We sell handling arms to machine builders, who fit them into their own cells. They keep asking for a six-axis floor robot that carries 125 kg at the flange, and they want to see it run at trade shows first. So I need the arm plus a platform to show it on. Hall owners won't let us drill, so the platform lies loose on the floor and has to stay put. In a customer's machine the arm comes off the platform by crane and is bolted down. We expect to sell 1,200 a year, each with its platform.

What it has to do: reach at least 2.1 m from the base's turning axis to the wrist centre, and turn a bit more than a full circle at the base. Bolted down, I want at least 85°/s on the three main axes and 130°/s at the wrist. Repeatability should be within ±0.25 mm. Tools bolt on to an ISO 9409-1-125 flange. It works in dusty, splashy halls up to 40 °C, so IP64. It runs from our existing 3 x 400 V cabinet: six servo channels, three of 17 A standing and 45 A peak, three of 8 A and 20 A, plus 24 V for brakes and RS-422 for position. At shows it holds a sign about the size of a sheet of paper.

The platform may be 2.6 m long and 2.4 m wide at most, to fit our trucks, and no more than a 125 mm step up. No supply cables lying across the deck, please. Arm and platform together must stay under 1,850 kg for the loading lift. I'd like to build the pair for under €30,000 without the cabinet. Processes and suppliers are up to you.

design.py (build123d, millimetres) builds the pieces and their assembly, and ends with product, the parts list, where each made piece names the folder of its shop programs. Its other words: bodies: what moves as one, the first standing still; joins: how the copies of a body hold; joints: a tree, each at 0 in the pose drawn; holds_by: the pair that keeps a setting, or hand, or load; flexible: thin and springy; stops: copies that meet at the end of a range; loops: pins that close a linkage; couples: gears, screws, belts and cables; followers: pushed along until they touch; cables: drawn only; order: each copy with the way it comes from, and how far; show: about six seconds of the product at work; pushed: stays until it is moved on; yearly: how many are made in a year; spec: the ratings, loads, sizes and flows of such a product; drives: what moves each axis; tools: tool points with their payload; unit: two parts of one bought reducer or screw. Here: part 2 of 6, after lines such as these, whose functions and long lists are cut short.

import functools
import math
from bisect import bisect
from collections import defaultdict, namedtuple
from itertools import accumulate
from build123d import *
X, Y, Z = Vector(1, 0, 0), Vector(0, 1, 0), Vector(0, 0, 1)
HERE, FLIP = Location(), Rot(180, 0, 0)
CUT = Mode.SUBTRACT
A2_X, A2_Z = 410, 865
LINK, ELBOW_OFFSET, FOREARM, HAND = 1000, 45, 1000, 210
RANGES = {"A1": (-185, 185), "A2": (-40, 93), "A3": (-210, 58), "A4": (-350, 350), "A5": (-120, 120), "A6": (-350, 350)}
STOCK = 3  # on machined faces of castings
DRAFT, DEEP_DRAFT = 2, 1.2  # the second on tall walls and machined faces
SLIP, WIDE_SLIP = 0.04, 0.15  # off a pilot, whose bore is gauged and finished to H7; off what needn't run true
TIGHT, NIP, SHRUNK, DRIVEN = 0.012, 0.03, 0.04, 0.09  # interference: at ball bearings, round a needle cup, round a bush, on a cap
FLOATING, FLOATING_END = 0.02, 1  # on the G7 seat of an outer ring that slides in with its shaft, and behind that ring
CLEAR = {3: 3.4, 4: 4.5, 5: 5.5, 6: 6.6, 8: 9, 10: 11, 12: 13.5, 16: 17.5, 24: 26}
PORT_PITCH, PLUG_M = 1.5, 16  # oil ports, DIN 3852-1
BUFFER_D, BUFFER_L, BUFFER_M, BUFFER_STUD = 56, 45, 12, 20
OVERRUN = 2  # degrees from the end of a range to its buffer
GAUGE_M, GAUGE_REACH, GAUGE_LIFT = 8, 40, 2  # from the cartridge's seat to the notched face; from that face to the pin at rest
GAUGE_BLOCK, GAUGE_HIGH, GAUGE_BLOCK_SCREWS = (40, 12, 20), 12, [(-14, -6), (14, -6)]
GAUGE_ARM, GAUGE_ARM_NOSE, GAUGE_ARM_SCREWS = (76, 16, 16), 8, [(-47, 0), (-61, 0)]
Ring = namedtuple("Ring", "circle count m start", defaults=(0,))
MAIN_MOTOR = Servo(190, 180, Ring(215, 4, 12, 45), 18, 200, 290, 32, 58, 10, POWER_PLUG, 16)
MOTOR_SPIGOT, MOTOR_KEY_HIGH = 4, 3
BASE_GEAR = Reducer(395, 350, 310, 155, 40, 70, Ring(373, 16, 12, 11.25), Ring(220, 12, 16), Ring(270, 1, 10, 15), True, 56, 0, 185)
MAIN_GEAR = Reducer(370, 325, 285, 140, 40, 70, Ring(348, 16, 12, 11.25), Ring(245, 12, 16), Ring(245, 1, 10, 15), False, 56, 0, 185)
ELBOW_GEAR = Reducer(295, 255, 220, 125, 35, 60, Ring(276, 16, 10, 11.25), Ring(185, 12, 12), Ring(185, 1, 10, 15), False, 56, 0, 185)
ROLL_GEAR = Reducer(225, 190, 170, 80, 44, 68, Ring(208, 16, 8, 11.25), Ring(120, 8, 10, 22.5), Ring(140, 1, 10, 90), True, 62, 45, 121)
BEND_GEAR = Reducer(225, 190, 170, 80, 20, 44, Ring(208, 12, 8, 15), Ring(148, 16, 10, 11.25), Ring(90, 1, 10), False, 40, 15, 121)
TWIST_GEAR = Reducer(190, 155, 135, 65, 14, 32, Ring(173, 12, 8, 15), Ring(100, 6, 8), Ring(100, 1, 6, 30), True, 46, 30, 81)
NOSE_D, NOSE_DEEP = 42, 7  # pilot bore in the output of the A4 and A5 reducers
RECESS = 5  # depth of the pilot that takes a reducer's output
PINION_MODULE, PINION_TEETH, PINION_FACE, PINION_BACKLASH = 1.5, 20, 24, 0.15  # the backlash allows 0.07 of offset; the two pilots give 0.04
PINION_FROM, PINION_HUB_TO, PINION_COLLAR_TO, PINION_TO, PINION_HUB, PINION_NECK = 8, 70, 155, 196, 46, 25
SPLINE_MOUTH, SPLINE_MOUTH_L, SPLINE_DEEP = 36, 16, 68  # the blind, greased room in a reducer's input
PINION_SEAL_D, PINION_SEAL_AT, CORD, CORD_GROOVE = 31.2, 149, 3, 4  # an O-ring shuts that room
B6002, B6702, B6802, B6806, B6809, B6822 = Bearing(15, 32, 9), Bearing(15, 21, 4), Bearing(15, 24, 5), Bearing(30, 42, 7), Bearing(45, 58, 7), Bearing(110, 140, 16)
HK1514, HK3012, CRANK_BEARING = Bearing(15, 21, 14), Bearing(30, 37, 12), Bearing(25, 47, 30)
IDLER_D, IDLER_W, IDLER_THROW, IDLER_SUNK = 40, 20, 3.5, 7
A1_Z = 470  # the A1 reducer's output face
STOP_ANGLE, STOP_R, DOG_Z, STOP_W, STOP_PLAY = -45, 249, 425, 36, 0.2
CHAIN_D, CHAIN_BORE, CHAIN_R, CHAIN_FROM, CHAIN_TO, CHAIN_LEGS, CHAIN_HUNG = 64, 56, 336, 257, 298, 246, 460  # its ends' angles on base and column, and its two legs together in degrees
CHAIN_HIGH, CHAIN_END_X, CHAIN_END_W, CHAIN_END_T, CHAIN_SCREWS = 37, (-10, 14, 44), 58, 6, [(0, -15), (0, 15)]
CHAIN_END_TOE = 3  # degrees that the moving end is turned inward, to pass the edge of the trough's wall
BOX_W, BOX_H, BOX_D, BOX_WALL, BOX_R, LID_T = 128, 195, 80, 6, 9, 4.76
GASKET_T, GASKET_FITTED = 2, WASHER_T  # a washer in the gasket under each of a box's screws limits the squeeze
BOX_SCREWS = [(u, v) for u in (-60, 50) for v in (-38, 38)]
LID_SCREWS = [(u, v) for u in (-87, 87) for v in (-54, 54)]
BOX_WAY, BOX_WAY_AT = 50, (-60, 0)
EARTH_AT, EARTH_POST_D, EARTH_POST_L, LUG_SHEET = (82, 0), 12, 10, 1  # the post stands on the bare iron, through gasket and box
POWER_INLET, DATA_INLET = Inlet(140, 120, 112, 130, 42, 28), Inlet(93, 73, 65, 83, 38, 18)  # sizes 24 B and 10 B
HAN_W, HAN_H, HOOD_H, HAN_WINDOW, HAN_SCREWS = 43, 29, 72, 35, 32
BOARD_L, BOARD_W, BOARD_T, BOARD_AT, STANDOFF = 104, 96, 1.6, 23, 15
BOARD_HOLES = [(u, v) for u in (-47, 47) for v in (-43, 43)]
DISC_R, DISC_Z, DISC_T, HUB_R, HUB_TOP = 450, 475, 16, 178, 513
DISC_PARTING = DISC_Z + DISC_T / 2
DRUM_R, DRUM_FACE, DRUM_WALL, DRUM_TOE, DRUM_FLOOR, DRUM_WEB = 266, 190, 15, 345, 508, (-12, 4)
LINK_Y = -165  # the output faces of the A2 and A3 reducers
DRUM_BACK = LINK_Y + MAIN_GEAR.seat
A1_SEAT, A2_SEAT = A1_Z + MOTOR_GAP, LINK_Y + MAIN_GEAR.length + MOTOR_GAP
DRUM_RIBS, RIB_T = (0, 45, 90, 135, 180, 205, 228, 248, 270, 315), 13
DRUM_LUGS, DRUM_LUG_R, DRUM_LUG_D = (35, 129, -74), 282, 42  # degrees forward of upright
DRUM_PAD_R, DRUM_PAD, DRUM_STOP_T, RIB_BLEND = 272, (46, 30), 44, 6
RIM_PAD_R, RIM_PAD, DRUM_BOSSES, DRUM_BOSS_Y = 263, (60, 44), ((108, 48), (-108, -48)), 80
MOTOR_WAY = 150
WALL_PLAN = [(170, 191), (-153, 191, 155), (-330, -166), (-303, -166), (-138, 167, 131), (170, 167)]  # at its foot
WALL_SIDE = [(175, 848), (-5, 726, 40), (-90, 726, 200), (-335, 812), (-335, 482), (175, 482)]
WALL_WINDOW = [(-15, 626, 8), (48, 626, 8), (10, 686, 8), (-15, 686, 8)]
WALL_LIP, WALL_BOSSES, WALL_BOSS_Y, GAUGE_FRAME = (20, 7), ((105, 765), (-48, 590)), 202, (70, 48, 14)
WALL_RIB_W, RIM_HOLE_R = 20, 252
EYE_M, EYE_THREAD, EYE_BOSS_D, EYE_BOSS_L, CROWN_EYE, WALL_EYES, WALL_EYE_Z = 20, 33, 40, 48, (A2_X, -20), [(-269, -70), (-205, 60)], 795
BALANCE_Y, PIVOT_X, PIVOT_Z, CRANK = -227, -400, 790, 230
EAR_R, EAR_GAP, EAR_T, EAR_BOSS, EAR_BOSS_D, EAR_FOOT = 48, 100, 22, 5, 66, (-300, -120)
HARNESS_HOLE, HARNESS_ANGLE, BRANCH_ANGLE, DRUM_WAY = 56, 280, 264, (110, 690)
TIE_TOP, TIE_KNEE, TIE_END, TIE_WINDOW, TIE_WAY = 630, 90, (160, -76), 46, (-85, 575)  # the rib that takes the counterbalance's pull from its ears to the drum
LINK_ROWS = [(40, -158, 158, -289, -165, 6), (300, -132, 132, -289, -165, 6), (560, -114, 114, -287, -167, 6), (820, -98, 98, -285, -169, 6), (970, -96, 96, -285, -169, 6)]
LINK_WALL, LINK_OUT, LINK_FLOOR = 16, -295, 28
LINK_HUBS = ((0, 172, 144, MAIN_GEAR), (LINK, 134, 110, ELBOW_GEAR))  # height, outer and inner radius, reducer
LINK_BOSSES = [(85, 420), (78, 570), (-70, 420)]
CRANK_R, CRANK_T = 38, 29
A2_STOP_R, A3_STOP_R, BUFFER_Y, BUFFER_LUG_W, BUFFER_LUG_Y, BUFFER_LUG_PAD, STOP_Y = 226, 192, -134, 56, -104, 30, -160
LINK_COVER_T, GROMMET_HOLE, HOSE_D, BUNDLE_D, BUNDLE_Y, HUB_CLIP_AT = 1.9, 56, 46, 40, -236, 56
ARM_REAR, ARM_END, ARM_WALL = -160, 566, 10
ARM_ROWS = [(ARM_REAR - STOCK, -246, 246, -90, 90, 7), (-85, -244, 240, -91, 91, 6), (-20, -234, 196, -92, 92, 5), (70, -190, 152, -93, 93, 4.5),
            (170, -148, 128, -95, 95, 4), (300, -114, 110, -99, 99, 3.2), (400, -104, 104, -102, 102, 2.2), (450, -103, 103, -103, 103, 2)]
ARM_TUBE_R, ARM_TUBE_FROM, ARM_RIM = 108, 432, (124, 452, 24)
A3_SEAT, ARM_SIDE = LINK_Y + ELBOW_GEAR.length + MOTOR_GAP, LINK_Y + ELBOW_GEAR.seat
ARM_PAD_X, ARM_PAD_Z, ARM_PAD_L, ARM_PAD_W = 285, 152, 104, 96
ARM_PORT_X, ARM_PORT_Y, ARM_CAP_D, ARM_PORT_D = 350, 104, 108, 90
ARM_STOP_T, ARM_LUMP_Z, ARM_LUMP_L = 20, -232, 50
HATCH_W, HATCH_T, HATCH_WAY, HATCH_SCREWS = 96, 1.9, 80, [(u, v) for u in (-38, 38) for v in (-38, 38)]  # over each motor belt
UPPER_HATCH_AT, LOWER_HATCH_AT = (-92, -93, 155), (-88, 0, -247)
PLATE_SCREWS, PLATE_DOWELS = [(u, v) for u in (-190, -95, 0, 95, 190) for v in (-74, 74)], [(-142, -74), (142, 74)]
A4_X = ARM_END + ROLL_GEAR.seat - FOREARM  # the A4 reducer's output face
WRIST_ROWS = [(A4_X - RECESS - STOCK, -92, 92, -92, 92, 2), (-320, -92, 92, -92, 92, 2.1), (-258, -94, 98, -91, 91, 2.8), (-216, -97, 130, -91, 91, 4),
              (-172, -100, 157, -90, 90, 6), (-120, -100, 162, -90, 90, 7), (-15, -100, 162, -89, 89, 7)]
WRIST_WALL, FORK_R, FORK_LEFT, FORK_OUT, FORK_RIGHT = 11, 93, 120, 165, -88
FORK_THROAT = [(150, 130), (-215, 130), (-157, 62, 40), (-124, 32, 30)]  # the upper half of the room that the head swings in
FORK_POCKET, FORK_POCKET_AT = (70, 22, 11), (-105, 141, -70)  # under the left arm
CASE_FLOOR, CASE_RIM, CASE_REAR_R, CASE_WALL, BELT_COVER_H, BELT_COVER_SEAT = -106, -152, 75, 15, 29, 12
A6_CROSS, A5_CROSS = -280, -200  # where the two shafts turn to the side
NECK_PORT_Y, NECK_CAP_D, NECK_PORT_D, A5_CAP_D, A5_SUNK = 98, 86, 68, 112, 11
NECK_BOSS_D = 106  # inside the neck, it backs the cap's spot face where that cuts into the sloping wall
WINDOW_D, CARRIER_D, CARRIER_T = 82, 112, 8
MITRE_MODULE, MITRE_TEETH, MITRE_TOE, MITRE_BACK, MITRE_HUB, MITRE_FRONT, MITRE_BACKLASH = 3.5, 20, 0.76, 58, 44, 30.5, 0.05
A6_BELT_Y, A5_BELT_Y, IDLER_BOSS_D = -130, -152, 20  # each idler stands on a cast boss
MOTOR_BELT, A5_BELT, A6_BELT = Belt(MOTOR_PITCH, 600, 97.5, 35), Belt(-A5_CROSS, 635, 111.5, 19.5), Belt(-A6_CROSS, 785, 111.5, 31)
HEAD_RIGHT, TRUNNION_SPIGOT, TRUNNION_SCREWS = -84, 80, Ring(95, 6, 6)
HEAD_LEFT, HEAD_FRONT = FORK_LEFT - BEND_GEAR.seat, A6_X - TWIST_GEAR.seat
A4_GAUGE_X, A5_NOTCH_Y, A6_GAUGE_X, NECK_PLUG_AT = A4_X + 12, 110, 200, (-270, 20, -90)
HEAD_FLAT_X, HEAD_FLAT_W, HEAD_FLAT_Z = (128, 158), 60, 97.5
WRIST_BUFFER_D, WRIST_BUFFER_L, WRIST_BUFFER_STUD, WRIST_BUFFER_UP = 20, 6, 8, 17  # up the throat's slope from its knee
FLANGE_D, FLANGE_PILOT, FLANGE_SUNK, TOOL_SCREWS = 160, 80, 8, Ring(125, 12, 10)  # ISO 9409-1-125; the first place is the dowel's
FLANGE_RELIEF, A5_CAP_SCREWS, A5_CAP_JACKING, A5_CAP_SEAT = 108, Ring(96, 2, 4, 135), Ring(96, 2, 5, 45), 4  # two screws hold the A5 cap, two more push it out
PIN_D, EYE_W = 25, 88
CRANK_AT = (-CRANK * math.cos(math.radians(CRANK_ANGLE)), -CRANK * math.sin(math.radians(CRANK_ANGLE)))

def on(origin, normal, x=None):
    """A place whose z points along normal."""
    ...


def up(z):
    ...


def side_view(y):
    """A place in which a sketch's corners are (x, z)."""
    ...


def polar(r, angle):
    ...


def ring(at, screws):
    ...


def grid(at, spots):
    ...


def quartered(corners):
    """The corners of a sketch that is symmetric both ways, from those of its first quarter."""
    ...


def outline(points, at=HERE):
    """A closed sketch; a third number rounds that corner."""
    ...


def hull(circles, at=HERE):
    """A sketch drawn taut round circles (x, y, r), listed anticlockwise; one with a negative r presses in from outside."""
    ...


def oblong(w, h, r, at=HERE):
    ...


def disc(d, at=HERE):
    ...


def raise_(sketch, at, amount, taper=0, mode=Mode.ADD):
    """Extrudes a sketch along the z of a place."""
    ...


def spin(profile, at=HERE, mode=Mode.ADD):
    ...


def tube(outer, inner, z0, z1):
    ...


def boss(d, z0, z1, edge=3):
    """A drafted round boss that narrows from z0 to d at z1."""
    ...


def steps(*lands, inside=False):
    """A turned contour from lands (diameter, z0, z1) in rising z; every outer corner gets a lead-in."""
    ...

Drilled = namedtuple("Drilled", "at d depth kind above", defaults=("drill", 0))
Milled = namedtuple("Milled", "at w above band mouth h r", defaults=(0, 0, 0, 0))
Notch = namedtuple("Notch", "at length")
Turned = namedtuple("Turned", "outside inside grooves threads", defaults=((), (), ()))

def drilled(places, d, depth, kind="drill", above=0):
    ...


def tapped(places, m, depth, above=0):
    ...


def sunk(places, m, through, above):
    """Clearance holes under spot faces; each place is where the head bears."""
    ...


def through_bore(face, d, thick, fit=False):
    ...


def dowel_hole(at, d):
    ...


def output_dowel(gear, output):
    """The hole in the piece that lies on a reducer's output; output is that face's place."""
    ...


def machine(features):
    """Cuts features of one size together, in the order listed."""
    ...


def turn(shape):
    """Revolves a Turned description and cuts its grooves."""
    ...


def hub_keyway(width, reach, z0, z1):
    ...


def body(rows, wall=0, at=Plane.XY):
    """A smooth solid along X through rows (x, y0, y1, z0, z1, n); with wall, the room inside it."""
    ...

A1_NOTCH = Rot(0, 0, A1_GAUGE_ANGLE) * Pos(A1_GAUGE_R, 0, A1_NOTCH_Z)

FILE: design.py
BOX_CUTS = [
    Milled(on((0, 0, 0), -Z), BOX_H + 50, STOCK, h=BOX_W + 50, r=26),
    Milled(up(BOX_D), BOX_H + 50, STOCK, 50, h=BOX_W + 50, r=26),
    *tapped(grid(up(BOX_D), LID_SCREWS), 5, 13),
    *sunk(grid(up(BOX_WALL), BOX_SCREWS), 6, BOX_WALL, 3),
    Drilled(Pos(*EARTH_AT, BOX_WALL + 2), EARTH_POST_D + 1, BOX_WALL + 3, "flat", 1),
    *drilled([Pos(*BOX_WAY_AT, BOX_WALL + 2)], BOX_WAY, BOX_WALL + 3, "flat", 1),
    *tapped(grid(on((BOARD_AT, 0, 0), -Z), BOARD_HOLES), 3, BOX_WALL + 4),
]


BOX_MOUTH = quartered([(BOX_H / 2 - BOX_WALL - u, BOX_W / 2 - BOX_WALL - v, r) for u, v, r in ((0, 13, 4), (13, 13, 7), (13, 0, 4))])  # round the lid's screws


@functools.cache
def box_core():
    top = up(BOX_D + STOCK)
    room = outline(BOX_MOUTH, top)
    with BuildPart() as core:
        raise_(room, top, BOX_WALL + 2 - BOX_D - STOCK, 1.2)
        raise_(room, top, 30, 3)  # the print
    return core.part


@functools.cache
def box_casting():
    with BuildPart() as box:
        raise_(oblong(BOX_H, BOX_W, BOX_R, up(BOX_D + STOCK)), HERE, -BOX_D - 2 * STOCK, 1.2)
        add(box_core(), mode=CUT)
    return box.part


def make_junction_box():
    with BuildPart() as box:
        add(box_casting())
        machine(BOX_CUTS)
    return box.part


def make_lid_gasket():
    with BuildPart() as gasket:
        with BuildSketch():
            RectangleRounded(BOX_H, BOX_W, BOX_R)
            add(outline(BOX_MOUTH), mode=CUT)
            with Locations(*LID_SCREWS):
                Circle(CLEAR[5] / 2, mode=CUT)
        extrude(amount=GASKET_T)
    return gasket.part


BOX_GASKET_HOLES = [(BOX_WAY + 3, BOX_WAY_AT), *((EARTH_POST_D + 0.2, at) for at in (*BOX_SCREWS, EARTH_AT))]


def make_box_gasket():
    with BuildPart() as gasket:
        with BuildSketch():
            RectangleRounded(BOX_H, BOX_W, BOX_R)
            for d, at in BOX_GASKET_HOLES:
                with Locations(at):
                    Circle(d / 2, mode=CUT)
        extrude(amount=GASKET_T)
    return gasket.part


def inlet_screws(inlet):
    return [(u * inlet.screws / 2, v * HAN_SCREWS / 2) for u in (-1, 1) for v in (-1, 1)]


def lid_holes(inlet):
    return tapped(grid(up(LID_T), inlet_screws(inlet)), 4, LID_T + 2) + drilled(grid(up(LID_T), LID_SCREWS), CLEAR[5], LID_T + 1)


def lid_blank(inlet):
    with BuildSketch() as blank:
        RectangleRounded(BOX_H, BOX_W, BOX_R)
        RectangleRounded(inlet.window, HAN_WINDOW, 3, mode=CUT)
    return blank.face()


def box_lid(inlet):
    with BuildPart() as lid:
        extrude(lid_blank(inlet), LID_T)
        machine(lid_holes(inlet))
    return lid.part


def make_box_lid():
    return box_lid(DATA_INLET)


def make_power_lid():
    return box_lid(POWER_INLET)


def make_resolver_board():
    with BuildPart() as board:
        with BuildSketch():
            Rectangle(BOARD_L, BOARD_W)
            with Locations(*BOARD_HOLES):
                Circle(1.6, mode=CUT)
        extrude(amount=BOARD_T)
    return board.part


# ================================================================ column
def drum(y, normal=Y):
    return on((A2_X, y, A2_Z), normal)


def drum_lug(angle, y):
    forward, high = polar(DRUM_LUG_R, 90 - angle)
    return on((A2_X + forward, y, A2_Z + high), -Y)


def motor_cuts(at, motor, beyond=8):
    """Face, pilot and tapped holes for a main motor."""
    side = motor.size + 2 * beyond
    return [Milled(at, side, STOCK, 44, h=side, r=20), Milled(at * up(-8), motor.pilot, 8, (motor.pilot - MOTOR_WAY) / 2 + 2, 8), *tapped(ring(at, motor.screws), motor.screws.m, 22)]


def motor_pad(at, r=34):
    return oblong(MAIN_MOTOR.size + 6, MAIN_MOTOR.size + 6, r, at)


def gauge_cuts(at, through):
    return [Drilled(at, 18, 0, "flat", 6), *tapped([at], GAUGE_M, through + 3)]


def gauge_block_cuts(at):
    """The flat and the holes for a gauge block."""
    return [Milled(at * Pos(0, -GAUGE_BLOCK[1] / 2), GAUGE_BLOCK[0] + 16, STOCK + 1, h=GAUGE_BLOCK[1] + 28, r=10), *tapped(grid(at, GAUGE_BLOCK_SCREWS), 5, 12)]


def plug_cuts(at, depth):
    return [Drilled(at, 24, 0, "flat", 6), Drilled(at, PLUG_M, depth, "port")]


def stop_frames(axis, at, sense):
    """The link's two places about at as a buffer touches, each with the side of the link that this buffer is on."""
    return [(at * Rot(0, (end + side * OVERRUN) * sense, 0), side) for end, side in zip(RANGES[axis], (-1, 1))]


BUFFER_TIP = BUFFER_LUG_W / 2 + BUFFER_L  # from the link's centre line
GAUGE_Y = BUFFER_LUG_Y + GAUGE_REACH
PIVOT_SPAN = EAR_GAP + 2 * EAR_T + 6
PIVOT_ENDS = [on((PIVOT_X, BALANCE_Y + side * PIVOT_SPAN / 2, PIVOT_Z), Y * side) for side in (-1, 1)]
A1_GAUGE, A2_GAUGE_BLOCK = A1_NOTCH * up(GAUGE_REACH), Pos(A2_X, GAUGE_Y, A2_Z + DRUM_PAD_R)
CHAIN_END = Rot(0, 0, CHAIN_TO) * on((CHAIN_R, 0, CHAIN_HUNG), -Z, Y) * Rot(0, 0, -CHAIN_END_TOE)
HARNESS_AT, BRANCH_AT = polar(CHAIN_R, HARNESS_ANGLE), polar(CHAIN_R, BRANCH_ANGLE)
COLUMN_PLUGS = [on((0, 2 - MAIN_MOTOR.size / 2, A1_SEAT - 40), -Y), drum(DRUM_WEB[1] - 1) * Pos(*polar(142, -67.5))]  # to look for oil that has passed a reducer's input
DOG_END, RIM_PAD_AT = Rot(0, 0, STOP_ANGLE + 180) * on((STOP_R, 0, DOG_Z), -Z), Pos(A2_X, DRUM_FACE - RIM_PAD[1] / 2, A2_Z + RIM_PAD_R)
EYES = [Pos(*CROWN_EYE, A2_Z + DRUM_R - 4), *grid(up(WALL_EYE_Z), WALL_EYES)]
COLUMN_CUTS = [
    Milled(on((0, 0, A1_Z - RECESS), -Z), 2 * HUB_R + 10, STOCK, 113),
    Milled(on((0, 0, A1_Z), -Z), BASE_GEAR.output, RECESS, 85, RECESS),
    *tapped(ring(on((0, 0, A1_Z), -Z), BASE_GEAR.out_screws), 16, 28),
    output_dowel(BASE_GEAR, up(A1_Z))._replace(kind="fit"),
    Milled(CHAIN_END, 40, STOCK, h=CHAIN_END_W + 14, r=10), *tapped(grid(CHAIN_END, CHAIN_SCREWS), 6, 13),
    *motor_cuts(up(A1_SEAT), MAIN_MOTOR, 1),
    *motor_cuts(drum(A2_SEAT), MAIN_MOTOR),
    Milled(drum(DRUM_BACK, -Y), MAIN_GEAR.flange + 30, STOCK, 44),
    Milled(drum(DRUM_BACK + 50, -Y), MAIN_GEAR.body, 50, STOCK + 2, 50),
    *tapped(ring(drum(DRUM_BACK, -Y), MAIN_GEAR.case_screws), 12, 24),
    *drilled(PIVOT_ENDS, 44, 0, "flat", STOCK + 1),
    Milled(Pos(PIVOT_X, BALANCE_Y, PIVOT_Z - EAR_BOSS_D / 2 - 2), EAR_BOSS_D + 24, EAR_BOSS_D + 2, STOCK + 1, h=EAR_GAP - 2 * EAR_BOSS, r=10),
    Drilled(PIVOT_ENDS[0], PIN_D, PIVOT_SPAN + 1, "ream"),
    *[Milled(at, EYE_BOSS_D + 6, STOCK + 1) for at in EYES], *tapped(EYES, EYE_M, EYE_THREAD),
    *gauge_cuts(A1_GAUGE, A1_GAUGE.position.Z - DISC_Z),
    *gauge_block_cuts(A2_GAUGE_BLOCK),
    *[cut for at in COLUMN_PLUGS for cut in plug_cuts(at, 32)],
    Milled(DOG_END, STOP_W + 24, STOCK, h=STOP_W + 24, r=10),
    *[through_bore(Pos(*at, DISC_Z + DISC_T + 4), d, DISC_T + 6) for at, d in ((HARNESS_AT, HARNESS_HOLE), (BRANCH_AT, BOX_WAY))],
    *tapped([on((x, WALL_BOSS_Y, z), Y) for x, z in WALL_BOSSES], 10, 16), *tapped([RIM_PAD_AT], 8, 11), *tapped([on((A2_X, DRUM_FACE, A2_Z + RIM_HOLE_R), Y)], 6, 10),
]


def drum_outline(inset, y, floor):
    r = DRUM_R - inset
    return hull([(A2_X, A2_Z, r), (A2_X - r + 12, floor + 22, 22), (DRUM_TOE + (floor - 430) * 0.95 - 1.4 * inset, floor + 22, 22)], side_view(y))


@functools.cache
def column_casting():
    back, inset = DRUM_BACK - STOCK, DRUM_WALL + DRUM_FACE * math.tan(math.radians(3))
    with BuildSketch() as pockets:  # of the drum's ribbed face, about its axis
        add(drum_outline(inset, 0, DRUM_FLOOR).moved(on((A2_X, 0, A2_Z), -Y).inverse()))
        RectangleRounded(MAIN_MOTOR.size + 4, MAIN_MOTOR.size + 4, 22, mode=CUT)
        for angle in DRUM_RIBS:
            Rectangle(2 * DRUM_R, RIB_T, angle, (Align.MIN, Align.CENTER), CUT)
        offset(amount=-2 * RIB_BLEND)
        offset(amount=2 * RIB_BLEND)
    with BuildPart() as recess:
        for face in pockets.faces():
            raise_(face.moved(drum(DRUM_FACE, -Y)), drum(0), DRUM_WEB[1] - DRUM_FACE, DEEP_DRAFT)
        fillet(recess.edges().group_by(Axis.Y)[0], RIB_BLEND)
    with BuildPart() as dish:  # the ribs fall toward the motor's seat
        spin([(0, A2_SEAT + STOCK), (284, A2_SEAT + STOCK, 20), (500, DRUM_FACE - 6, 40), (1000, DRUM_FACE - 6), (1000, DRUM_FACE), (0, DRUM_FACE)], drum(0))
        raise_(drum_outline(inset - 0.5, DRUM_FACE, DRUM_FLOOR - 0.5), drum(0), -DRUM_FACE / 2, DEEP_DRAFT, Mode.INTERSECT)
    with BuildPart() as lip:  # along the top of the tub's side
        extrude(outline([(x - WALL_LIP[1] * (k in (1, 2)) * k / 2, y + WALL_LIP[1] * (k < 2), *r) if k < 3 else (x - 4, y + 6, *r) for k, (x, y, *r) in enumerate(WALL_PLAN)], up(DISC_Z)), 400, dir=Z, taper=DEEP_DRAFT)
        extrude(outline([(x, z - WALL_LIP[0], *r) for x, z, *r in WALL_SIDE], side_view(0)), 220, both=True, mode=CUT)
    with BuildPart() as wall:
        raise_(outline(WALL_PLAN, up(DISC_Z)), HERE, 400, DEEP_DRAFT)
        add(lip.part)
        extrude(outline(WALL_SIDE, side_view(0)), 220, both=True, mode=Mode.INTERSECT)
        extrude(outline(WALL_WINDOW, side_view(160)), 40, dir=Y, mode=CUT)
    with BuildPart() as tie:
        y, (end_x, end_y) = BALANCE_Y + EAR_GAP / 2, TIE_END
        raise_(outline([(EAR_FOOT[0] + 20, y - 2), (TIE_KNEE, y - 2, 60), (end_x, end_y - EAR_T - 10), (end_x, end_y + 10), (TIE_KNEE - 12, y + EAR_T + 3, 40), (EAR_FOOT[0] + 20, y + EAR_T + 3)], up(DISC_Z + 8)), HERE, TIE_TOP - DISC_Z - 8, DEEP_DRAFT)
        spin(tube(TIE_WINDOW, 0, 0, 100), COLUMN_PLUGS[0], CUT)
    with BuildPart() as column:
        # Drum; outside its ribbed face, bosses and walls meet without fillets
        raise_(drum_outline(0, 0, 430), drum(0), DRUM_FACE, 3)
        raise_(drum_outline(0, 0, 430), drum(0), DRUM_BACK + 4, DRAFT)
        split(bisect_by=Plane.XY.offset(DISC_Z + 6))
        add([recess.part, dish.part], mode=CUT)
        for at in grid(drum(0), DRUM_BOSSES):
            spin(boss(28, 0, DRUM_BOSS_Y), at)
        raise_(oblong(*RIM_PAD, 4, RIM_PAD_AT), HERE, -14)
        raise_(drum_outline(DRUM_WALL + 2, back, DRUM_FLOOR), drum(0), DRUM_WEB[0] - back, DRAFT, CUT)
        bore = MAIN_GEAR.body - 2 * STOCK
        spin([(bore, back), (MAIN_GEAR.flange + 16, back), (MAIN_GEAR.flange + 22, back + 44), (bore + 48, back + 62), (bore + 48, DRUM_WEB[0] + 2), (bore + 14, DRUM_WEB[0] + 2), (bore + 14, back + 54), (bore, back + 44)], drum(0))
        spin(boss(EYE_BOSS_D, -6, -EYE_BOSS_L), EYES[0])
        for angle in DRUM_LUGS:
            spin([(0, -back), (DRUM_LUG_D, -back, 3), (DRUM_LUG_D + 4, 0, 60), (20, -60, 8), (0, -60)], drum_lug(angle, 0) * Rot(0, 0, 90 - angle))
        raise_(oblong(*DRUM_PAD, 5, A2_GAUGE_BLOCK * Pos(0, -GAUGE_BLOCK[1] / 2, STOCK)), HERE, -20)
        for at, side in stop_frames("A2", Pos(A2_X, 0, A2_Z), 1):  # each stop stands on a rib between the reducer's ring and the rim
            near, far, half = side * BUFFER_TIP, side * (BUFFER_TIP + DRUM_STOP_T), BUFFER_D / 2
            extrude(outline([(near, A2_STOP_R - half - 6, 3), (near, A2_STOP_R + half, 3), (far, A2_STOP_R + 10, 8), (far, A2_STOP_R - 56, 8)], at * side_view(STOP_Y)), back + 22 - STOP_Y, dir=Y)
            extrude(outline([(near + side * 6, A2_STOP_R - 70), (near + side * 6, A2_STOP_R + 20), (far - side * 12, A2_STOP_R + 12), (far - side * 12, A2_STOP_R - 86)], at * side_view(back + 8)), DRUM_WEB[0] - back - 6, dir=Y)
        # Disc, with the hub and the seat of the A1 motor
        spin([(0, A1_Z - RECESS - STOCK), (2 * HUB_R, A1_Z - RECESS - STOCK), (2 * HUB_R + 20, DISC_Z + 1), (2 * DISC_R - 1, DISC_Z, 3), (2 * DISC_R, DISC_PARTING), (2 * DISC_R - 1, DISC_Z + DISC_T, 5),
              (2 * HUB_R + 70, DISC_Z + DISC_T + 4, 30), (2 * HUB_R - 20, HUB_TOP, 20), (0, HUB_TOP)])
        spin(boss(MAIN_MOTOR.size - 4, HUB_TOP - 2, A1_SEAT + STOCK, 0))
        for at in ring(HERE, MAIN_MOTOR.screws):
            spin(boss(32, HUB_TOP - 2, A1_SEAT + STOCK, 0), at)
        frame = A1_GAUGE * up(GAUGE_FRAME[2])  # it guards A1's gauge
        raise_(oblong(*GAUGE_FRAME[:2], 8, frame), HERE, -GAUGE_FRAME[2] - 9, -5)
        raise_(oblong(GAUGE_FRAME[0] - 12, GAUGE_FRAME[1] - 12, 5, frame), HERE, STOCK - GAUGE_FRAME[2], 5, CUT)
        raise_(oblong(26, CHAIN_END_W, 6, CHAIN_END * up(STOCK)), HERE, DISC_Z + 4 - CHAIN_HUNG + STOCK, -DRAFT)
        dog = Rot(0, 0, STOP_ANGLE + 180) * side_view(0)
        extrude(outline([(HUB_R + 8, DISC_Z + 4), (HUB_R + 8, A1_Z - RECESS), (STOP_R - STOP_W / 2, DOG_Z - STOCK), (STOP_R + STOP_W / 2 + 3, DOG_Z - STOCK), (STOP_R + STOP_W / 2 + 6, DISC_Z + 4)], dog), STOP_W / 2, both=True)
        add(wall.part)
        raise_(outline([(150, 500), (178, 500), (8, 716), (-8, 700)], side_view(180)), drum(0), 18, DRAFT)
        x, z = WALL_BOSSES[1]
        raise_(outline([(x + side * WALL_RIB_W / 2, high) for side, high in ((-1, z), (1, z), (1, 716), (-1, 716))], side_view(180)), drum(0), 18, DRAFT)
        raise_(hull([(*at, EYE_BOSS_D / 2) for at in WALL_EYES], up(WALL_EYE_Z + STOCK)), HERE, -EYE_BOSS_L - STOCK, -DRAFT)
        for x, z in WALL_BOSSES:
            spin(boss(34, 180, WALL_BOSS_Y), on((x, 0, z), Y))
        # The counterbalance's ears
        for side in (-1, 1):
            inner = BALANCE_Y + side * EAR_GAP / 2
            raise_(hull([(PIVOT_X, PIVOT_Z, EAR_R), (EAR_FOOT[0], DISC_Z + 14, 8), (EAR_FOOT[1], DISC_Z + 14, 8)], side_view(inner)), drum(0), side * EAR_T, DRAFT)
            spin(tube(EAR_BOSS_D, 0, -EAR_BOSS - STOCK, EAR_T + 3 + STOCK), on((PIVOT_X, inner, PIVOT_Z), Y * side))
        extrude(outline([(EAR_FOOT[0] - 2, 484), (EAR_FOOT[0] + 14, 484), (PIVOT_X + 2, 715), (PIVOT_X - 14, 715)], side_view(BALANCE_Y)), EAR_GAP / 2 + 2, both=True)
        add(tie.part)
        # Ways for the cables and the two pinions
        spin(tube(HARNESS_HOLE, 0, -10, EAR_T + 10), on((TIE_WAY[0], y, TIE_WAY[1]), Y), CUT)
        spin(tube(40, 0, -10, 36), on((A2_X - DRUM_R, *DRUM_WAY), X), CUT)
        spin(tube(MOTOR_WAY, 0, A1_Z - 20, A1_SEAT + 20), mode=CUT)
        spin(tube(MOTOR_WAY, 0, DRUM_WEB[0] - 5, A2_SEAT + 20), drum(0), CUT)
    return column.part


def make_column():
    with BuildPart() as column:
        add(column_casting())
        machine(COLUMN_CUTS)
    return column.part


# ================================================================ link
def hub_screws(z, gear):
    return ring(on((0, LINK_Y - LINK_FLOOR, z), -Y), gear.out_screws)


def hub_cover_screws(outer, inner):
    return Ring(outer + inner, 6, 6, 0)


def clip_reach(d):
    """From a P-clip's screw to the middle of its loop: across, and up."""
    return d / 2 + 14, d / 2 + 3


LUG_HALF = BUFFER_D / 2 + 2
# Each lug: the height of its buffers, and of its two ends; the shoulder's reaches up to the A2 gauge
BUFFER_LUGS = [(A2_STOP_R, A2_STOP_R - LUG_HALF, DRUM_PAD_R + 2 * GAUGE_HIGH), (LINK - A3_STOP_R, LINK - A3_STOP_R - LUG_HALF, LINK - A3_STOP_R + LUG_HALF)]
LINK_BUFFERS = [on((side * BUFFER_LUG_W / 2, BUFFER_Y, z), X * side) for z, *_ in BUFFER_LUGS for side in (-1, 1)]
LINK_OUTPUTS = [on((0, LINK_Y, z), -Y) for z, *_ in LINK_HUBS]

HUB_CLIPS = [on((side * clip_reach(BUNDLE_D)[0], BUNDLE_Y + clip_reach(BUNDLE_D)[1], z + side * HUB_CLIP_AT), -Y, Z * side) for (z, *_), side in zip(LINK_HUBS, (1, -1))]
BUFFER_HOLES = tapped(LINK_BUFFERS, BUFFER_M, BUFFER_STUD + 3)
LINK_CUTS = [
    *[cut for z, outer, inner, gear in LINK_HUBS for cut in (
        Milled(on((0, LINK_Y + RECESS, z), Y), 2 * outer + 8, STOCK),
        Milled(on((0, LINK_Y, z), Y), gear.output, RECESS, 0, RECESS),
        Milled(on((0, LINK_OUT, z), -Y), 2 * outer + 8, STOCK, 45),
        *sunk(hub_screws(z, gear), gear.out_screws.m, LINK_FLOOR, 4),
        *tapped(ring(on((0, LINK_OUT, z), -Y), hub_cover_screws(outer, inner)), 6, 14))],
    *[Milled(on((CRANK_AT[0], BALANCE_Y + side * CRANK_T / 2, CRANK_AT[1]), Y * side), 2 * CRANK_R + 10, STOCK) for side in (-1, 1)],
    Milled(on((CRANK_AT[0], BALANCE_Y - CRANK_T / 2 - 1, CRANK_AT[1]), Y), CRANK_BEARING.outside - SHRUNK, CRANK_T + 1, 0, CRANK_T + 1),
    *tapped([on((x, LINK_Y + 2, z), Y) for x, z in LINK_BOSSES], 8, 9, 1),
    *[output_dowel(gear, at) for at, (*_, gear) in zip(LINK_OUTPUTS, LINK_HUBS)],
    *drilled(HUB_CLIPS, 24, 0, "flat", STOCK), *tapped(HUB_CLIPS, 8, 13),
    *[cut for _, z0, z1 in BUFFER_LUGS for end in [on((0, BUFFER_LUG_Y, (z0 + z1) / 2), Y, Z)] for cut in (
        Milled(end, z1 - z0 + 20, STOCK, h=BUFFER_LUG_W + 24, r=10), Notch(end, z1 - z0 + 16),
        *[Milled(end * Pos(0, side * (BUFFER_LUG_W / 2 + 11), BUFFER_Y - LUG_HALF + 1 - BUFFER_LUG_Y), z1 - z0 + 32, 2 * LUG_HALF + STOCK, h=22, r=10) for side in (-1, 1)])],
]
LINK_PLANE = Plane((0, 0, 0), x_dir=Z, z_dir=Y)


@functools.cache
def link_core():
    with BuildPart() as core:
        add(body(LINK_ROWS, LINK_WALL, LINK_PLANE))
        for z, outer, inner, _ in LINK_HUBS:  # the hubs' floors and walls stay, but for a window toward the other hub
            spin(tube(2 * outer - 8, 0, LINK_OUT - 10, LINK_Y + 10), on((0, 0, z), Y), CUT)
            spin([(0, LINK_Y - LINK_FLOOR - 2), (2 * inner - 6, LINK_Y - LINK_FLOOR - 2, 4), (2 * inner, LINK_OUT - STOCK), (2 * inner - 4, LINK_OUT - 40), (0, LINK_OUT - 40)], on((0, 0, z), Y))
        for _, z0, z1 in BUFFER_LUGS:  # the wall is thicker under the lugs
            raise_(oblong(BUFFER_LUG_W + 70, z1 - z0 + 70, 25, on((0, LINK_Y, (z0 + z1) / 2), Y)), on((0, 0, 0), Y), -BUFFER_LUG_PAD, 25, CUT)
        extrude(oblong(110, 62, 20, Pos(0, -238, 0)), LINK)
        for at in HUB_CLIPS:
            spin(boss(20, -24, STOCK), at, CUT)
    return core.part


@functools.cache
def link_outside():
    with BuildPart() as link:
        add(body(LINK_ROWS, 0, LINK_PLANE))
        for z, outer, _, _ in LINK_HUBS:
            spin([(0, LINK_OUT - STOCK), (2 * outer - 5, LINK_OUT - STOCK), (2 * outer, BALANCE_Y), (2 * outer - 5, LINK_Y + RECESS + STOCK), (0, LINK_Y + RECESS + STOCK)], on((0, 0, z), Y))
        for side in (-1, 1):  # the crank
            raise_(hull([(*CRANK_AT, CRANK_R), (CRANK_AT[0] / 2, CRANK_AT[1] / 2, CRANK_R + 14)], side_view(BALANCE_Y)), on((0, 0, 0), Y), side * (CRANK_T / 2 - 1), DRAFT)
            spin(boss(2 * CRANK_R - 8, 0, CRANK_T / 2 + STOCK, 0), on((CRANK_AT[0], BALANCE_Y, CRANK_AT[1]), Y * side))
        for _, z0, z1 in BUFFER_LUGS:
            end = on((0, BUFFER_LUG_Y + STOCK, (z0 + z1) / 2), Y)
            raise_(oblong(BUFFER_LUG_W + STOCK, z1 - z0, 4, end), end, LINK_Y - 12 - BUFFER_LUG_Y - STOCK, -1.5)
        for x, z in LINK_BOSSES:
            spin(boss(28, -18, 2, 2), on((x, LINK_Y, z), Y))
    return link.part


def make_link():
    with BuildPart() as link:
        add(link_outside())
        add(link_core(), mode=CUT)
        machine(LINK_CUTS + BUFFER_HOLES)
    return link.part


def hub_cover(outer, inner):
    with BuildPart() as cover:
        with BuildSketch():
            Circle(outer - 3)
            Circle(GROMMET_HOLE / 2, mode=CUT)
            with Locations(*ring(HERE, hub_cover_screws(outer, inner))):
                Circle(CLEAR[6] / 2, mode=CUT)
        extrude(amount=LINK_COVER_T)
    return cover.part


def make_shoulder_cover():
    return hub_cover(*LINK_HUBS[0][1:3])


def make_elbow_cover():
    return hub_cover(*LINK_HUBS[1][1:3])


# ================================================================ forearm housing
def elbow(y, normal=Y):
    return on((0, y, -ELBOW_OFFSET), normal)


ARM_FRONT, ARM_BACK, ARM_PORT = on((ARM_END, 0, 0), X), on((ARM_REAR, 0, 0), -X), on((ARM_PORT_X, ARM_PORT_Y, 0), Y)
ARM_HATCHES = [on(UPPER_HATCH_AT, -Y), on(LOWER_HATCH_AT, -Z)]
# The faces that the link's buffers meet: each one's inner and outer end, in (x, z)
ARM_STOPS = [[tuple((at * Pos(side * BUFFER_TIP, 0, u - A3_STOP_R)).position)[::2] for u in (LUG_HALF, -LUG_HALF)] for at, side in stop_frames("A3", up(-ELBOW_OFFSET), -1)]
ARM_PAD = Pos(ARM_PAD_X, 0, ARM_PAD_Z)
A3_GAUGE_BLOCK = on((0, GAUGE_Y, ARM_LUMP_Z), -Z, -X)
ARM_CUTS = [
    *motor_cuts(elbow(A3_SEAT), MAIN_MOTOR),
    Milled(ARM_PORT, ARM_CAP_D + 8, STOCK, 30),
    Milled(ARM_PORT * up(-16), ARM_PORT_D, 16, STOCK + 2, 16),
    Milled(elbow(ARM_SIDE, -Y), ELBOW_GEAR.flange + 16, STOCK, 36),
    Milled(elbow(ARM_SIDE + 34, -Y), ELBOW_GEAR.body, 34, STOCK + 2, 34),
    *tapped(ring(elbow(ARM_SIDE, -Y), ELBOW_GEAR.case_screws), 10, 22),
    *[cut for at in ARM_HATCHES for cut in (Milled(at, HATCH_W + 12, STOCK + 2, 32, h=HATCH_W + 12, r=14), through_bore(at, HATCH_WAY, 34 if at is ARM_HATCHES[0] else 20), *tapped(grid(at, HATCH_SCREWS), 5, 11))],
    Milled(ARM_FRONT, ROLL_GEAR.flange + 10, STOCK, 30),
    Milled(ARM_FRONT * up(-38), ROLL_GEAR.body, 38, STOCK + 2, 38),
    *tapped(ring(ARM_FRONT, ROLL_GEAR.case_screws), 8, 18),
    Milled(ARM_BACK, 520, STOCK, 50, h=206, r=26),
    *tapped(grid(ARM_BACK, PLATE_SCREWS), 8, 17),
    *[dowel_hole(at, 6) for at in grid(ARM_BACK, PLATE_DOWELS)],
    Milled(ARM_PAD, ARM_PAD_L + 10, STOCK + 2, h=ARM_PAD_W + 10, r=10),
    *tapped(grid(ARM_PAD, [(u, v) for u in (-32, 32) for v in (-28, 28)]), 8, 12),
    Milled(Pos(0, GAUGE_Y / 2, ARM_LUMP_Z) * FLIP, ARM_LUMP_L + 10, STOCK + 2, h=130, r=10),
    *tapped(grid(A3_GAUGE_BLOCK, GAUGE_BLOCK_SCREWS), 5, 12),
]


@functools.cache
def arm_core():
    along = on((0, 0, 0), X)
    with BuildPart() as core:
        add(body(ARM_ROWS, ARM_WALL, Plane.XZ))
        split(bisect_by=Plane.YZ.offset(ARM_REAR + ARM_RIM[2]))
        # Thick rings for the reducer, the motor and the cap
        spin(tube(ELBOW_GEAR.flange + 4, 0, -130, ARM_SIDE + 30), elbow(0), CUT)
        raise_(motor_pad(elbow(A3_SEAT - 30)), elbow(0), 50, mode=CUT)
        spin(tube(ARM_CAP_D + 4, 0, -15, 20), ARM_PORT, CUT)
        for at in ARM_HATCHES:
            for corner in grid(at, HATCH_SCREWS):
                spin(boss(14, 0, -19), corner, CUT)
        raise_(oblong(ARM_PAD_L - 28, ARM_PAD_W - 26, 12, ARM_PAD * up(-20)), HERE, -50)
        # The tube, and a print at each opening
        bore = ROLL_GEAR.body - 2 * STOCK
        spin([(0, ARM_TUBE_FROM - 6), (176, ARM_TUBE_FROM - 6), (2 * (ARM_TUBE_R - ARM_WALL), ARM_TUBE_FROM + 26), (2 * (ARM_TUBE_R - ARM_WALL), ARM_END - 42), (bore, ARM_END - 30), (bore, ARM_END + 60), (0, ARM_END + 60)], along)
        extrude(oblong(ARM_RIM[1], ARM_RIM[0], 40, ARM_BACK * up(-ARM_RIM[2] - 4)), 90)
        spin([(0, -30), (ELBOW_GEAR.body + 8, -30), (ELBOW_GEAR.body + 8, ARM_SIDE + 36), (ELBOW_GEAR.body - 2 * STOCK, ARM_SIDE + 29), (ELBOW_GEAR.body - 2 * STOCK, ARM_SIDE - STOCK), (ELBOW_GEAR.body - 10, ARM_SIDE - 40), (0, ARM_SIDE - 40)], elbow(0))
        spin([(0, 40), (MOTOR_WAY, 40), (MOTOR_WAY, A3_SEAT + STOCK), (MOTOR_WAY - 4, A3_SEAT + 40), (0, A3_SEAT + 40)], elbow(0))
        spin([(0, -40), (ARM_PORT_D - 2 * STOCK, -40), (ARM_PORT_D - 2 * STOCK, STOCK), (ARM_PORT_D - 10, 36), (0, 36)], ARM_PORT)
    return core.part


@functools.cache
def arm_outside():
    d = 2 * ARM_TUBE_R
    with BuildPart() as arm:
        add(body(ARM_ROWS, 0, Plane.XZ))
        spin([(0, ARM_TUBE_FROM - 8), (d - 20, ARM_TUBE_FROM - 8), (d + 5, ARM_TUBE_FROM, 3), (d + 5, ARM_TUBE_FROM + 12, 3), (d, ARM_TUBE_FROM + 17), (d, ARM_END - 48), (ROLL_GEAR.flange, ARM_END - 38), (ROLL_GEAR.flange, ARM_END + STOCK), (0, ARM_END + STOCK)], on((0, 0, 0), X))
        spin(boss(ELBOW_GEAR.flange + 6, 30, STOCK - ARM_SIDE, 0), elbow(0, -Y))
        raise_(motor_pad(elbow(A3_SEAT + STOCK)), elbow(0), -45, -DRAFT)
        spin(boss(ARM_CAP_D, -45, STOCK, 0), ARM_PORT)
        raise_(oblong(HATCH_W + 2, HATCH_W + 2, 13, ARM_HATCHES[0] * up(STOCK)), ARM_HATCHES[0], -55, -DRAFT)
        # A3's stop: a wall that joins the two faces
        (a, b), (c, d_) = ARM_STOPS
        out = (Vector(*b) + Vector(*d_) - Vector(*a) - Vector(*c)).normalized()
        across = (Vector(*d_) - Vector(*b)).normalized() * (1.4 * ARM_STOP_T)
        back = [Vector(*d_) - across + out * 4, Vector(*c) - across * 0.6 + out * ARM_STOP_T, Vector(*a) + across * 0.6 + out * ARM_STOP_T, Vector(*b) + across + out * 4]
        raise_(outline([b, a, c, d_, *((p.X, p.Y, 4) for p in back)], side_view(STOP_Y)), elbow(0), -STOP_Y - 50, -1.5)
        for side in (-1, 1):
            at = on((ARM_PAD_X, 0, ARM_PAD_Z + STOCK + 2 - 35), Y * side)
            raise_(oblong(ARM_PAD_L, 70, 5, at), at, ARM_PAD_W / 2, DRAFT)
            at = on((LOWER_HATCH_AT[0], 0, LOWER_HATCH_AT[2] - STOCK + 20), Y * side)
            raise_(oblong(HATCH_W + 6, 40, 5, at), at, HATCH_W / 2 + 2, DEEP_DRAFT)
            at = on((0, 0, ARM_LUMP_Z - STOCK - 1 + 25), Y * side)
            raise_(oblong(ARM_LUMP_L, 50, 5, at), at, GAUGE_BLOCK[1] + 4 - GAUGE_Y if side < 0 else 25, 1.2)
    return arm.part


def make_forearm_housing():
    with BuildPart() as arm:
        add(arm_outside())
        add(arm_core(), mode=CUT)
        machine(ARM_CUTS)
    return arm.part


# ================================================================ wrist body and head
def case_outline(inset, at):
    return hull([(0, 0, FORK_R - inset), (A6_CROSS, 0, CASE_REAR_R - inset)], at)


WRIST_BACK, NECK_PORT, FORK_FACE = on((A4_X, 0, 0), -X), on((A6_CROSS, NECK_PORT_Y, 0), Y), on((0, FORK_OUT - A5_SUNK, 0), Y)
CROSS_SPAN, CHEEK_T = A5_CROSS - A6_CROSS, FORK_OUT - A5_SUNK - FORK_LEFT
CARRIER_SEAT = on(((A5_CROSS + A6_CROSS) / 2, CASE_FLOOR, 0), -Y)
CARRIER_SCREWS = [(u, v) for u in (-32, 32) for v in (-48.5, 48.5)]
CASE_SLOPE = math.degrees(math.asin((FORK_R - CASE_REAR_R) / -A6_CROSS))
CASE_SCREWS = [Pos(x, 0) * Rot(0, 0, a) * Pos(r - CASE_WALL / 2, 0) for x, r, angles in (
    (0, FORK_R, (-90 - CASE_SLOPE, -32, 32, 90 + CASE_SLOPE)), (A6_CROSS / 2, (FORK_R + CASE_REAR_R) / 2, (-90 - CASE_SLOPE, 90 + CASE_SLOPE)), (A6_CROSS, CASE_REAR_R, (-90 - CASE_SLOPE, 180, 90 + CASE_SLOPE))) for a in angles]
INNER_TO = A5_CROSS + 51  # the inner shaft's front end
A4_GAUGE_BLOCK = Pos(A4_GAUGE_X, 0, ROLL_GEAR.case_screws.circle / 2 - GAUGE_HIGH) * Rot(0, 0, -90)
A5_GAUGE, NECK_PLUG = on((0, A5_NOTCH_Y + GAUGE_REACH, -BEND_GEAR.case_screws.circle / 2), Y), on(NECK_PLUG_AT, -Z)
FORK_OUTPUT, THROAT_KNEE = on((0, FORK_LEFT, 0), Y), Vector(*FORK_THROAT[2][:2])
THROAT_SLOPE = (Vector(*FORK_THROAT[1]) - THROAT_KNEE).normalized()
WRIST_BUFFERS = [on((p.X, 0, side * p.Y), Vector(THROAT_SLOPE.Y, 0, -side * THROAT_SLOPE.X)) for side in (1, -1) for p in [THROAT_KNEE + THROAT_SLOPE * WRIST_BUFFER_UP]]
FORK_CHEEK = Milled(on((0, FORK_LEFT, 0), -Y), BEND_GEAR.output + 8, STOCK + 1)
WRIST_IDLERS = [on((IDLER_THROW - belt.along, y + IDLER_W / 2, side * belt.aside), -Y, -X) for belt, y, side in ((A6_BELT, A6_BELT_Y, 1), (A5_BELT, A5_BELT_Y, -1))]
WRIST_CUTS = [
    Milled(WRIST_BACK * up(RECESS), 196, STOCK, 62),
    Milled(WRIST_BACK, ROLL_GEAR.output, RECESS, 48, RECESS),
    *tapped(ring(WRIST_BACK, ROLL_GEAR.out_screws), 10, 22),
    Drilled(on((INNER_TO - 10, 0, 0), -X), B6802.outside + FLOATING, 10 + FLOATING_END, "ream", 1),
    Milled(NECK_PORT, NECK_CAP_D + 4, 24, 16),
    Milled(NECK_PORT * up(-20), NECK_PORT_D, 20, STOCK + 2, 20),
    Milled(FORK_FACE, BEND_GEAR.out_screws.circle + 22, A5_SUNK),
    through_bore(FORK_FACE, NOSE_D, CHEEK_T + STOCK, True),
    *drilled(ring(FORK_FACE, BEND_GEAR.out_screws), CLEAR[10], CHEEK_T + STOCK + 1),
    Milled(on((A6_CROSS / 2 + 9, CASE_RIM, 0), -Y), 470, STOCK, 62, h=2 * FORK_R + 14, r=60),
    Milled(CARRIER_SEAT, CROSS_SPAN + CARRIER_D + 3, STOCK, 22, h=CARRIER_D + 3, r=CARRIER_D / 2 + 1.5),
    Milled(CARRIER_SEAT * up(-24), CROSS_SPAN + WINDOW_D, 24, STOCK + 2, h=WINDOW_D, r=WINDOW_D / 2),
    Milled(on((0, CASE_FLOOR, 0), -Y), B6822.outside + 10, STOCK, 16),
    Milled(on((0, CASE_FLOOR + B6822.width, 0), -Y), B6822.outside - TIGHT, B6822.width, 8, B6822.width),
    *tapped(grid(CARRIER_SEAT, CARRIER_SCREWS), 6, 14),
    *tapped([side_view(CASE_RIM) * at for at in CASE_SCREWS], 6, 15),
    *drilled(WRIST_IDLERS, IDLER_BOSS_D + 4, 0, "flat", STOCK), *tapped(WRIST_IDLERS, 6, 15),
    *tapped(ring(FORK_FACE, A5_CAP_SCREWS), 4, 10),
    output_dowel(ROLL_GEAR, on((A4_X, 0, 0), X)),
    Drilled(ring(FORK_OUTPUT, BEND_GEAR.dowel)[0] * up(CHEEK_T), BEND_GEAR.dowel.m, CHEEK_T + STOCK + 1, "ream"),
    *gauge_block_cuts(A4_GAUGE_BLOCK), *gauge_cuts(A5_GAUGE, A5_GAUGE.position.Y - FORK_LEFT), *plug_cuts(NECK_PLUG, 20),
]
WRIST_BUFFER_HOLES = tapped(WRIST_BUFFERS, 6, WRIST_BUFFER_STUD + 2)


def throat(grow, y0, y1, mode):
    half = [(p[0] - grow, *p[1:]) for p in FORK_THROAT]
    extrude(outline(half + [(p[0], -p[1], *p[2:]) for p in half[::-1]], side_view(y0)), y1 - y0, dir=Y, mode=mode)


@functools.cache
def wrist_core():
    with BuildPart() as core:
        add(body(WRIST_ROWS, WRIST_WALL))
        split(bisect_by=Plane.YZ.offset(A4_X + 30))
        throat(WRIST_WALL + 3, -200, 200, CUT)
        split(bisect_by=Plane.ZX.offset(FORK_RIGHT + 6))
        spin(tube(42, 0, INNER_TO - 10, INNER_TO + 30), on((0, 0, 0), X), CUT)
        spin(tube(NECK_BOSS_D, 0, -18, 40), NECK_PORT, CUT)
        for at in (NECK_PLUG, *WRIST_BUFFERS):
            spin(boss(30 if at is NECK_PLUG else 14, 0, -17), at, CUT)
        # Prints: rear opening, side port, belt case
        spin(tube(WINDOW_D + 2, 0, -40, 60), WRIST_BACK)
        spin(tube(NECK_PORT_D - 2 * STOCK, 0, -40, 60), NECK_PORT)
        extrude(case_outline(CASE_WALL, side_view(CASE_FLOOR - STOCK)), 90, dir=-Y)
        for at in WRIST_IDLERS:
            spin(boss(IDLER_BOSS_D, at.position.Y - CASE_FLOOR, STOCK, 0), at, CUT)
        extrude(oblong(CROSS_SPAN + WINDOW_D - 2 * STOCK, WINDOW_D - 2 * STOCK, WINDOW_D / 2 - STOCK, CARRIER_SEAT * up(10)), 34, dir=Y)
        extrude(oblong(CROSS_SPAN + WINDOW_D + 2, WINDOW_D + 2, WINDOW_D / 2 + 1, CARRIER_SEAT * up(-21)), 30, dir=Y)
        spin(tube(B6822.outside - 8, 0, CASE_FLOOR - 10, FORK_RIGHT + 1), on((0, 0, 0), Y))
    return core.part


@functools.cache
def wrist_outside():
    with BuildPart() as wrist:
        add(body(WRIST_ROWS))
        throat(0, FORK_RIGHT - 3, FORK_LEFT + 2, CUT)
        spin([(0, FORK_LEFT - STOCK), (BEND_GEAR.output, FORK_LEFT - STOCK), (BEND_GEAR.output + 4, FORK_LEFT + 1), (2 * FORK_R, FORK_LEFT + 1, 3), (2 * FORK_R, FORK_OUT, 6), (0, FORK_OUT)], on((0, 0, 0), Y))
        extrude(case_outline(0, side_view(FORK_RIGHT)), FORK_RIGHT - CASE_RIM + STOCK, dir=-Y)
        extrude(oblong(CROSS_SPAN + WINDOW_D + 26, WINDOW_D + 26, WINDOW_D / 2 + 13, CARRIER_SEAT), 56, dir=Y)
        spin(tube(NECK_CAP_D + 8, 0, -35, STOCK), NECK_PORT)
        raise_(oblong(GAUGE_BLOCK[0] + 2, GAUGE_BLOCK[1] + 4, 3, A4_GAUGE_BLOCK * Pos(0, -GAUGE_BLOCK[1] / 2, STOCK)), HERE, -14, -DRAFT)
        raise_(oblong(22, 26, 4, Pos(0, A5_GAUGE.position.Y - 10, A5_GAUGE.position.Z - 10)), HERE, 28, -DRAFT)
        spin(boss(28, -12, STOCK, 0), NECK_PLUG)
        raise_(oblong(*FORK_POCKET, Pos(FORK_POCKET_AT)), HERE, -25, -5, CUT)
    return wrist.part


def make_wrist_body():
    with BuildPart() as wrist:
        add(wrist_outside())
        add(wrist_core(), mode=CUT)
        machine([*WRIST_CUTS, FORK_CHEEK, *WRIST_BUFFER_HOLES])
    return wrist.part


BELT_COVER_HEADS = [up(BELT_COVER_SEAT) * at for at in CASE_SCREWS]
BELT_COVER_CUTS = [Milled(on((A6_CROSS / 2 + 9, 0, 0), -Z), 470, STOCK, 62, h=2 * FORK_R + 14, r=60),
                   *[Milled(at * Pos(6, 0), 24, BELT_COVER_H - BELT_COVER_SEAT, h=12, r=6) for at in BELT_COVER_HEADS], *drilled(BELT_COVER_HEADS, CLEAR[6], BELT_COVER_SEAT + 1)]


@functools.cache
def belt_cover_core():
    with BuildPart() as core:
        raise_(case_outline(CASE_WALL, up(-STOCK)), HERE, BELT_COVER_H + STOCK - 6, 5)
        fillet(core.faces().sort_by(Axis.Z)[-1].edges(), 4)
        raise_(case_outline(CASE_WALL, up(-STOCK)), HERE, -25, 5)  # the print
    return core.part


@functools.cache
def belt_cover_casting():
    with BuildPart() as cover:
        raise_(case_outline(0, up(-STOCK)), HERE, BELT_COVER_H + STOCK, DRAFT)
        fillet(cover.faces().sort_by(Axis.Z)[-1].edges(), 12)
        add(belt_cover_core(), mode=CUT)
    return cover.part


def make_belt_cover():
    with BuildPart() as cover:
        add(belt_cover_casting())
        machine(BELT_COVER_CUTS)
    return cover.part


HEAD_LEFT_FACE, HEAD_RIGHT_FACE, HEAD_FRONT_FACE = on((0, HEAD_LEFT, 0), Y), on((0, HEAD_RIGHT, 0), -Y), on((HEAD_FRONT, 0, 0), X)
A6_GAUGE_ARM, HEAD_PLUG = on((A6_GAUGE_X, FLANGE_D / 2 + GAUGE_REACH - GAUGE_ARM[2], 0), Y), Pos(0, -30, 77)
HEAD_PAD = A6_GAUGE_ARM * Pos(sum(u for u, _ in GAUGE_ARM_SCREWS) / 2, 0)
HEAD_CUTS = [
    Milled(HEAD_LEFT_FACE, BEND_GEAR.flange + 6, 4 * STOCK, 28),
    Milled(HEAD_LEFT_FACE * up(-38), BEND_GEAR.body, 38, STOCK + 2, 38),
    *tapped(ring(HEAD_LEFT_FACE, BEND_GEAR.case_screws), 8, 18),
    Milled(HEAD_RIGHT_FACE, 134, STOCK, 34),
    Milled(HEAD_RIGHT_FACE * up(-24), TRUNNION_SPIGOT, 24, STOCK + 2, 24),
    *tapped(ring(HEAD_RIGHT_FACE, TRUNNION_SCREWS), 6, 14),
    Milled(HEAD_FRONT_FACE, 202, STOCK, 30),
    Milled(HEAD_FRONT_FACE * up(-35), TWIST_GEAR.body, 35, STOCK + 2, 35),
    *tapped(ring(HEAD_FRONT_FACE, TWIST_GEAR.case_screws), 8, 19),
    Milled(HEAD_PAD, 44, STOCK + 1, h=36, r=10), *tapped(grid(A6_GAUGE_ARM, GAUGE_ARM_SCREWS), 5, 11),
    *plug_cuts(HEAD_PLUG, 18),
]


@functools.cache
def head_core():
    left, front, right = BEND_GEAR.body - 2 * STOCK, TWIST_GEAR.body - 2 * STOCK, TRUNNION_SPIGOT - 2 * STOCK
    with BuildPart() as core:
        spin([(0, HEAD_RIGHT - 40), (right, HEAD_RIGHT - 40), (right, HEAD_RIGHT + 21), (118, HEAD_RIGHT + 22, 5), (140, -25, 40), (148, 22), (left, 39), (left, HEAD_LEFT + 45), (0, HEAD_LEFT + 45)], on((0, 0, 0), Y))
        spin([(0, 20), (104, 20), (114, 108), (front, 124), (front, HEAD_FRONT + 45), (0, HEAD_FRONT + 45)], on((0, 0, 0), X))
    return core.part


@functools.cache
def head_outside():
    with BuildPart() as head:
        spin([(0, HEAD_RIGHT - STOCK), (124, HEAD_RIGHT - STOCK), (146, HEAD_RIGHT + 20, 25), (162, -25, 60), (168, 12, 14), (210, 32, 8), (212, 46, 3), (BEND_GEAR.flange, 52, 3), (BEND_GEAR.flange, HEAD_LEFT + STOCK), (0, HEAD_LEFT + STOCK)], on((0, 0, 0), Y))
        spin([(0, 10), (128, 10), (154, 100, 20), (192, 130, 10), (194, HEAD_FRONT + STOCK), (0, HEAD_FRONT + STOCK)], on((0, 0, 0), X))
        for side in (-1, 1):  # the flats that meet A5's buffers, and the gauge arm's pad
            raise_(oblong(HEAD_FLAT_X[1] - HEAD_FLAT_X[0], HEAD_FLAT_W, 4, Pos(sum(HEAD_FLAT_X) / 2, 0, side * HEAD_FLAT_Z)), HERE, -side * 16, -DRAFT)
            raise_(oblong(28, 24, 3, Pos(HEAD_PAD.position) * Pos(0, STOCK - 12)), HERE, side * (GAUGE_ARM[1] / 2 + 2), DRAFT)
    return head.part


def make_head():
    with BuildPart() as head:
        add(head_outside())
        add(head_core(), mode=CUT)
        machine(HEAD_CUTS)
    return head.part


# ================================================================ turned pieces and gears
def seat(d):
    return d + TIGHT


def lathe_piece(shape, features=(), keyways=()):
    with BuildPart() as piece:
        turn(shape)
        machine(features)
        for keyway in keyways:
            hub_keyway(*keyway)
    return piece.part


def involute(module, teeth, thinner, tip, root):
    """A spur gear's outline, with a tooth on +x."""
    pitch = module * teeth / 2
    base = pitch * math.cos(math.radians(20))
    inv = lambda r: math.sqrt(max((r / base) ** 2 - 1, 0)) - math.acos(min(base / r, 1))
    half = lambda r: math.degrees((math.pi * module / 2 - thinner) / (2 * pitch) + inv(pitch) - inv(r))
    radii = (pitch - root * module, base, pitch, pitch + tip * module)
    return outline([polar(r, 360 * k / teeth + side * half(r)) for k in range(teeth) for side in (-1, 1) for r in radii[::-side]])


PINION_TIP = PINION_MODULE * (PINION_TEETH + 2)
PINION = Turned(steps((PINION_HUB, PINION_FROM, PINION_HUB_TO), (SPLINE_MOUTH - 2 * WIDE_SLIP, PINION_HUB_TO, PINION_COLLAR_TO), (PINION_TIP, PINION_COLLAR_TO, PINION_TO)),
                [*steps((MAIN_MOTOR.shaft, PINION_FROM, MAIN_MOTOR.stub), (CLEAR[8], MAIN_MOTOR.stub, PINION_TO), inside=True)[:3], (CLEAR[8], MAIN_MOTOR.stub), (CLEAR[8], PINION_TO)],
                [(PINION_SEAL_D, PINION_SEAL_AT - CORD_GROOVE / 2, PINION_SEAL_AT + CORD_GROOVE / 2), (PINION_NECK, PINION_COLLAR_TO, PINION_TO - PINION_FACE)])  # the neck lets the hob run out
PINION_KEYWAY = (MAIN_MOTOR.key, MAIN_MOTOR.shaft / 2 + MOTOR_KEY_HIGH + 0.3, PINION_FROM, MAIN_MOTOR.stub - 6)


def make_input_pinion():
    with BuildPart() as pinion:
        turn(PINION)
        hub_keyway(*PINION_KEYWAY)
        gaps = disc(PINION_TIP + 2) - involute(PINION_MODULE, PINION_TEETH, PINION_BACKLASH, 1.02, 1.25)
        extrude(gaps.moved(up(PINION_TO - PINION_FACE)), PINION_FACE, dir=Z, mode=CUT)
    return pinion.part


MITRE_R = MITRE_MODULE * MITRE_TEETH / 2
MITRE_TIP = 0.8 * MITRE_MODULE  # stub teeth
MITRE_SET_SCREW = 8 - MITRE_BACK
SLANT = math.sqrt(0.5)


def heel(across, high):
    """A point on the back cone, over the pitch point on +x; the apex is the origin."""
    return Vector(MITRE_R + high * SLANT, across, high * SLANT - MITRE_R)
